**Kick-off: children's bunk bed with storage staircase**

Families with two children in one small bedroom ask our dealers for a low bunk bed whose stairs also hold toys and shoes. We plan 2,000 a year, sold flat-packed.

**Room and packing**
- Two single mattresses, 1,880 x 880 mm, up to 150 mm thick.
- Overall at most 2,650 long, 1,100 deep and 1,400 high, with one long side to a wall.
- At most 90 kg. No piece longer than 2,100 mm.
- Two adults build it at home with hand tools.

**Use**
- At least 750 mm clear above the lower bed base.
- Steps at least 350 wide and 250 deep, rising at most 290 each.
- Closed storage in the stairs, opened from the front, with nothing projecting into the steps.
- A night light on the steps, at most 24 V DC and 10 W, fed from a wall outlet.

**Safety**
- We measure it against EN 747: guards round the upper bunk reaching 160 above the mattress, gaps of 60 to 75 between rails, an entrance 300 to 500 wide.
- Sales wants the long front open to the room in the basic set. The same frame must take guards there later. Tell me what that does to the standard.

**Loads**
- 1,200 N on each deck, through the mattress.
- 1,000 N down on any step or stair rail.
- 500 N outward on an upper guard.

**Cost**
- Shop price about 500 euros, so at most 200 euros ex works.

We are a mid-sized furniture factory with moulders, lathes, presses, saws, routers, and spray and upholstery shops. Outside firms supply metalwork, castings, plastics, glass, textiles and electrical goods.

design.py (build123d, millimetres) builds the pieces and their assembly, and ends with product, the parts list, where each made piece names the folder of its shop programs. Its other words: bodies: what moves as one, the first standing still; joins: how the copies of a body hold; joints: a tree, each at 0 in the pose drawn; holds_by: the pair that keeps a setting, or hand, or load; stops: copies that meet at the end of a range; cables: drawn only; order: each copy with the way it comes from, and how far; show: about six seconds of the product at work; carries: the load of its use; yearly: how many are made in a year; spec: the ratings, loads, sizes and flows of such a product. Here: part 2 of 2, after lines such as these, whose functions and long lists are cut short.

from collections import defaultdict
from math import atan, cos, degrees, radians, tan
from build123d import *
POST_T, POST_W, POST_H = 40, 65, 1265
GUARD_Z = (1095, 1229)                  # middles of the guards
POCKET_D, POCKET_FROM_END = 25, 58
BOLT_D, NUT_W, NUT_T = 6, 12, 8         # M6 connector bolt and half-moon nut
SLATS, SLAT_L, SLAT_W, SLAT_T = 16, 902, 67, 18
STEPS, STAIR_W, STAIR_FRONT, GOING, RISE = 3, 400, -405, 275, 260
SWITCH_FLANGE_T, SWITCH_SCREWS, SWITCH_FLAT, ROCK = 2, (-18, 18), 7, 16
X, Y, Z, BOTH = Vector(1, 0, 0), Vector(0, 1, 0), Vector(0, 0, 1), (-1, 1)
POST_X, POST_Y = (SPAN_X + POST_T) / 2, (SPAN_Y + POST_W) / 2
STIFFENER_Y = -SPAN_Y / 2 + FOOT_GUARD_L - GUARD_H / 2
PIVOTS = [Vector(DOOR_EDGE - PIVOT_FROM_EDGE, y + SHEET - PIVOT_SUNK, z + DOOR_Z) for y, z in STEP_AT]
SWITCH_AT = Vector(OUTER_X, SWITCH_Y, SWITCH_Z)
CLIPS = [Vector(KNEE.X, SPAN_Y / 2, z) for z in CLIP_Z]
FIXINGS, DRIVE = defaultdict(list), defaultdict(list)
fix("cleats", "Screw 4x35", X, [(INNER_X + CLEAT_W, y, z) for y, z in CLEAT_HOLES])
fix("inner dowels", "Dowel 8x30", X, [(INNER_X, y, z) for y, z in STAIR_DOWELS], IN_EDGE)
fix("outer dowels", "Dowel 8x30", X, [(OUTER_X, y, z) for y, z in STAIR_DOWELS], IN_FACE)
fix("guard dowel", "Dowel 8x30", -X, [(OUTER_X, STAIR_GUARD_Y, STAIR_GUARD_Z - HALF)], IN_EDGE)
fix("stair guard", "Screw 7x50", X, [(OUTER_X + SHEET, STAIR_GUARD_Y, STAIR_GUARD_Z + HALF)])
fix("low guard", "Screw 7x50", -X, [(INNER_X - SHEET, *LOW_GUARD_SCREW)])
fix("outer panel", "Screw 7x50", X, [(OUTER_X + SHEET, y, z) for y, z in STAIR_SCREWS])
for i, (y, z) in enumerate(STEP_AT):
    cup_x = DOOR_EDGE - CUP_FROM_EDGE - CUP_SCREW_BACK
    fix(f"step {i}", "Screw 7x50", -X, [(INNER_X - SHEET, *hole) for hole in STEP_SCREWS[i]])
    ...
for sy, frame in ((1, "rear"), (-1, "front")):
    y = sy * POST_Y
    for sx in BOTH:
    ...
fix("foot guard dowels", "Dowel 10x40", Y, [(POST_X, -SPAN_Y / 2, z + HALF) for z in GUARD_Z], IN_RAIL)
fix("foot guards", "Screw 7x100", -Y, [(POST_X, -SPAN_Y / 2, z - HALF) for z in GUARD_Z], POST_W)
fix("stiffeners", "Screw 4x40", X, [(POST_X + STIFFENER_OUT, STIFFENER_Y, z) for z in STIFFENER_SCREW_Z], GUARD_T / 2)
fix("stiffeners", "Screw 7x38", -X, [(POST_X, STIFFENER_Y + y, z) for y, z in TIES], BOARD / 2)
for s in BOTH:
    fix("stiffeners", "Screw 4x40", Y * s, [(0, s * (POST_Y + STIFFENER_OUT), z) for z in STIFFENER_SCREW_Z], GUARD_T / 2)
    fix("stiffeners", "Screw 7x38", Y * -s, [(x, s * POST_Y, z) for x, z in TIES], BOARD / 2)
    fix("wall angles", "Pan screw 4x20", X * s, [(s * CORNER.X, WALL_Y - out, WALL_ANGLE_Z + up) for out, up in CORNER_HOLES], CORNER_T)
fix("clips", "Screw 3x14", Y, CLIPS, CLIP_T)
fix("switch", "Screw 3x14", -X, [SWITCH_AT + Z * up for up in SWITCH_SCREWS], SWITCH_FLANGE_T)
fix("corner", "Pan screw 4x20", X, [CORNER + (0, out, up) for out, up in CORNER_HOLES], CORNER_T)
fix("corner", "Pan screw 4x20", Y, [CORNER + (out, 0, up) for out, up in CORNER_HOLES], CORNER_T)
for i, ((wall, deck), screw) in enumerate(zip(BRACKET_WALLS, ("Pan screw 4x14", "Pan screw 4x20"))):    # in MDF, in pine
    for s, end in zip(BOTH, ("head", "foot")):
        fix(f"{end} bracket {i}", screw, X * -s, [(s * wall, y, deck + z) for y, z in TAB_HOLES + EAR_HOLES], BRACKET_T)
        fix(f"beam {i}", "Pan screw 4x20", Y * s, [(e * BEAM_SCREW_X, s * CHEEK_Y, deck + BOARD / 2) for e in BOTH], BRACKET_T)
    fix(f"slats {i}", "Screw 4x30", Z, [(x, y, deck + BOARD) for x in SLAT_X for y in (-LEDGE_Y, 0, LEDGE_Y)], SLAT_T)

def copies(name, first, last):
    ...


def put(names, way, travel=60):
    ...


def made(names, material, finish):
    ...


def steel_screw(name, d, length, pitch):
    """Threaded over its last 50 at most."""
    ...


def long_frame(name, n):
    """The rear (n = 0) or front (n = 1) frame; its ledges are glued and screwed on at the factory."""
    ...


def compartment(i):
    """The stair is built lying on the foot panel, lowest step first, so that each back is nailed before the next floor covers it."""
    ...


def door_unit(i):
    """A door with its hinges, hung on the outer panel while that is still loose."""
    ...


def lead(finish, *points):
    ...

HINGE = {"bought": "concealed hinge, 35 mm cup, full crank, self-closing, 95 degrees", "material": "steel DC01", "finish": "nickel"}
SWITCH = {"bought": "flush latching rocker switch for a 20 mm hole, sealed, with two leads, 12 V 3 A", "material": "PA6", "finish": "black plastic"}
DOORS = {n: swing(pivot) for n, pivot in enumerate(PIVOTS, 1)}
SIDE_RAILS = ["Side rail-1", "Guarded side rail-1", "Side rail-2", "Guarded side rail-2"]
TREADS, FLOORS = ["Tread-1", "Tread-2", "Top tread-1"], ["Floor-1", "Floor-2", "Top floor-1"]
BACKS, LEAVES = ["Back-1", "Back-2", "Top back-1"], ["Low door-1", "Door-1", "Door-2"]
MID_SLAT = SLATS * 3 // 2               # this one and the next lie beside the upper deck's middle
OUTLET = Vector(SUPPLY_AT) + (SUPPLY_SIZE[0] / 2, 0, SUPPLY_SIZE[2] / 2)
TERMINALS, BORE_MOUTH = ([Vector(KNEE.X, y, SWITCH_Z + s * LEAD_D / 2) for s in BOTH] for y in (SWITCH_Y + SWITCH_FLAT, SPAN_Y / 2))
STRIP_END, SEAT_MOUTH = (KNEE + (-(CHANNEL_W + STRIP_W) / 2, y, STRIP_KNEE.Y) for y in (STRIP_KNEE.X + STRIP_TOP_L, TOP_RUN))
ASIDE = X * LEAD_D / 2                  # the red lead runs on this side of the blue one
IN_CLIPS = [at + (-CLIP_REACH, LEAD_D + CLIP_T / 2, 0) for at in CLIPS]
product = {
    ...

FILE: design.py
    "pieces": {
        **made(["Front head post", "Rear head post", "Front foot post", "Rear foot post", "Side rail", "Guarded side rail",
                "Middle ledge", "End ledge", "Long guard", "Head guard", "Foot guard", "End rail", "Guarded end rail",
                "Stiffener", "Centre beam", "Slat", "Top handrail", "Sloping handrail", "Stair guard", "Low stair guard",
                "Nosing", "Door cleat"], "pine", "pine"),
        **made(["Headboard", "Foot panel", "Outer panel", "Tread", "Top tread", "Floor", "Top floor", "Back", "Top back",
                "Door", "Low door"], "MDF", "white paint"),
        **made(["Beam bracket"], "mild steel S235", "zinc steel"),
        "Hinge cup": HINGE, "Hinge arm": HINGE, "Switch body": SWITCH, "Switch rocker": SWITCH,
        "Corner bracket": {"bought": "steel angle bracket 40 x 40 x 40 x 2, eight holes", "material": "steel DC01", "finish": "zinc steel"},
        "Half-moon nut": {"bought": "half-moon nut M6", "material": "zinc", "finish": "zinc steel", "threads": [
            {"male": False, "d": BOLT_D, "pitch": 1, "from": [POCKET_D / 2, 0, 0], "to": [POCKET_D / 2 - NUT_T, 0, 0]}]},
        "Dowel 10x40": {"bought": "fluted beech dowel 10 x 40", "material": "beech", "finish": "beech"},
        "Dowel 8x30": {"bought": "fluted beech dowel 8 x 30", "material": "beech", "finish": "beech"},
        "Bolt M6x100": steel_screw("flat-head hex socket furniture bolt M6x100 with locking patch", BOLT_D, 100, 1),
        **{f"Screw 7x{n}": steel_screw(f"flat-head hex socket furniture screw 7x{n}", 7, n, -3) for n in (100, 80, 50, 38)},
        **{f"Pan screw 4x{n}": steel_screw(f"pan-head wood screw 4x{n}", 4, n, -1.8) for n in (20, 14)},
        **{f"Screw {size}": {"bought": f"WOOD {size}"} for size in ("4x40", "4x35", "4x30", "3x14")},
        "Nail": {"bought": "wire nail 1.5 x 23", "material": "cold-heading steel C10C", "finish": "zinc steel"},
        "Cable clip": {"bought": "screw-on nylon cable clip 3.2 mm", "material": "PA6", "finish": "white plastic"},
        # the strip is a flexible circuit under a silicone skin, on acrylic tape
        "LED strip": {"bought": "self-adhesive COB LED strip 4 mm, 12 V 5 W", "material": "silicone", "finish": "clear", "grams": 10},
        # in use it sits in a wall outlet
        "Power supply": {"bought": "plug-in power supply 12 V 1 A, class II, fused and short-circuit proof", "material": "ABS V0",
                         "finish": "black plastic", "grams": 80},
    },
    "bodies": {
        "frame": ["Foot panel-1"],
        **{f"door {n}": [LEAVES[n - 1], *copies("Hinge cup", 2 * n - 1, 2 * n), *DRIVE[f"cups {n - 1}"][0]["put"]] for n in DOORS},
        "rocker": ["Switch rocker-1"],
    },
    "joins": [
        ["Top handrail-1", "Outer panel-1", "glue"], ["Sloping handrail-1", "Outer panel-1", "glue"],
        ["LED strip-1", "Top handrail-1", "glue"], ["LED strip-1", "Sloping handrail-1", "glue"],
        *[[f"Nosing-{n}", tread, "glue"] for n, tread in enumerate(TREADS, 1)],
        *[[f"{kind} ledge-{n + 1}", SIDE_RAILS[n // 2], "glue"] for kind in ("Middle", "End") for n in range(8)],
    ],
    "joints": [     # the hinges' own springs hold a door shut; their four-bar links turn about one axis here
        *[{"name": f"door {n}", "type": "hinge", "on": "frame", "moves": f"door {n}", "at": PIVOTS[n - 1], "axis": Z,
           "range": [0, angle], "holds_by": [f"Hinge cup-{2 * n}", f"Hinge arm-{2 * n}"]} for n, angle in DOORS.items()],
        {"name": "switch", "type": "hinge", "on": "frame", "moves": "rocker", "at": SWITCH_AT, "axis": Y, "range": [0, ROCK],
         "holds_by": ["Switch rocker-1", "Switch body-1"]},
    ],
    "stops": [
        *[{"joint": f"door {n}", "at": 0, "between": [LEAVES[n - 1], f"Door cleat-{n}"]} for n in DOORS],
        {"joint": "door 1", "at": DOORS[1], "between": ["Hinge cup-2", "Hinge arm-2"]},
        *[{"joint": f"door {n}", "at": DOORS[n], "between": [LEAVES[n - 1], "Outer panel-1"]} for n in (2, 3)],
        *[{"joint": "switch", "at": at, "between": ["Switch rocker-1", "Switch body-1"]} for at in (0, ROCK)],
    ],
    "cables": [     # supply to switch, switch to strip, strip to supply; their insulated push connectors are left out
        lead("red plastic", (OUTLET - Y, X), *[(at + ASIDE, Z) for at in IN_CLIPS[:-1]], (BORE_MOUTH[0] + (0, 4, -6), Z),
             (BORE_MOUTH[0], -Y), (TERMINALS[0], -Y)),
        lead("red plastic", (TERMINALS[1], Y), (BORE_MOUTH[1], Y), (BORE_MOUTH[1] + (0, 4, 6), Z), (IN_CLIPS[-1] + ASIDE, Z),
             (SEAT_MOUTH + ASIDE + (0, 4, -6), Z), (SEAT_MOUTH + ASIDE, -Y), (STRIP_END + ASIDE, -Y)),
        lead("blue plastic", (STRIP_END - ASIDE, Y), (SEAT_MOUTH - ASIDE, Y), (SEAT_MOUTH - ASIDE + (0, 4, -6), -Z),
             *[(at - ASIDE, -Z) for at in IN_CLIPS[::-1]], (OUTLET + Y, -X)),
    ],

    "order": [
        {"put": ["Foot panel-1"]}, put(["Beam bracket-1"], -X), *DRIVE["foot bracket 0"],
        put(copies("Door cleat", 1, STEPS), X), *DRIVE["cleats"], *DRIVE["inner dowels"],
        *compartment(0), *compartment(1), *compartment(2),
        put(["Low stair guard-1"], X), *DRIVE["low guard"], *DRIVE["outer dowels"],
        {"group": "stair side", "steps": [
            {"put": ["Outer panel-1"]}, put(["Top handrail-1"], Z), put(["Sloping handrail-1"], (Z - Y).normalized()),
            put(["LED strip-1"], -Z), put(["Switch body-1", "Switch rocker-1"], -X), *DRIVE["switch"],
            *DRIVE["guard dowel"], put(["Stair guard-1"], -X), *DRIVE["stair guard"],
            *door_unit(0), *door_unit(1), *door_unit(2), *DRIVE["hinge plates"]]},
        put(["@stair side"], X, 420), *DRIVE["outer panel"], *DRIVE["foot panel"],
        *long_frame("rear", 0), *DRIVE["rear end dowels"],
        {"group": "headboard", "steps": [{"put": ["Headboard-1"]}, put(["Beam bracket-2"], X), *DRIVE["head bracket 0"]]},
        put(["@headboard"], -Y), put(["End rail-1", "Guarded end rail-1", "Head guard-1", "Head guard-2"], -Y), *DRIVE["rear ends"],
        *DRIVE["front end dowels"], *long_frame("front", 1), *DRIVE["front ends"],
        *DRIVE["foot guard dowels"], put(["Foot guard-1", "Foot guard-2"], Y), *DRIVE["foot guards"],
        put(["Stiffener-1"], X), put(["Stiffener-2"], Y), put(["Stiffener-3"], -Y), *DRIVE["stiffeners"],
        put(["Corner bracket-1"], X), *DRIVE["corner"],
        put(["Centre beam-1"], Z, 1300), *DRIVE["beam 0"],
        {"put": copies("Slat", 1, SLATS), "path": [Z * 300, Y * -1000]}, *DRIVE["slats 0"],
        put(["Beam bracket-3"], -X), *DRIVE["foot bracket 1"], put(["Beam bracket-4"], X), *DRIVE["head bracket 1"],
        put(["Centre beam-2"], Z, 400), *DRIVE["beam 1"],
        # the upper slats come in between the front rail and its lower guard, the middle two past the stiffener
        {"put": copies("Slat", SLATS + 1, MID_SLAT - 1) + copies("Slat", MID_SLAT + 2, 2 * SLATS), "path": [Z * 100, Y * -1000]},
        {"put": [f"Slat-{MID_SLAT}"], "path": [Z * 100, X * -10, Y * -1000]},
        {"put": [f"Slat-{MID_SLAT + 1}"], "path": [Z * 100, X * 10, Y * -1000]}, *DRIVE["slats 1"],
        put(copies("Cable clip", 1, len(CLIPS)), Y), *DRIVE["clips"],
        put(["Corner bracket-2"], -X), put(["Corner bracket-3"], X), *DRIVE["wall angles"], put(["Power supply-1"], Z),
    ],
    "show": [
        {"move": {"switch": ROCK}, "seconds": 0.4}, {"light": True, "seconds": 0.8},
        *[{"move": {f"door {n}": angle}, "seconds": 1} for n, angle in DOORS.items()],
        {"move": {f"door {n}": 0 for n in DOORS}, "seconds": 1.6},
    ],
    "carries": [
        {"on": copies("Slat", 1, SLATS), "newtons": 1200}, {"on": copies("Slat", SLATS + 1, 2 * SLATS), "newtons": 1200},
        *[{"on": [name], "newtons": 1000} for name in (*copies("Nosing", 1, STEPS), *TREADS, "Stair guard-1", "Low stair guard-1")],
    ],
    "spec": {"size": [2430, 1000, POST_H], "grams": 86000, "volts": 12, "watts": 5, "loads": [      # EN 747's push on a guard
        {"on": "Long guard-2", "newtons": 500, "way": Y, "at": [0, POST_Y, GUARD_Z[1]]},
        {"on": "Foot guard-2", "newtons": 500, "way": X, "at": [POST_X, STIFFENER_Y, GUARD_Z[1]]}]},
}
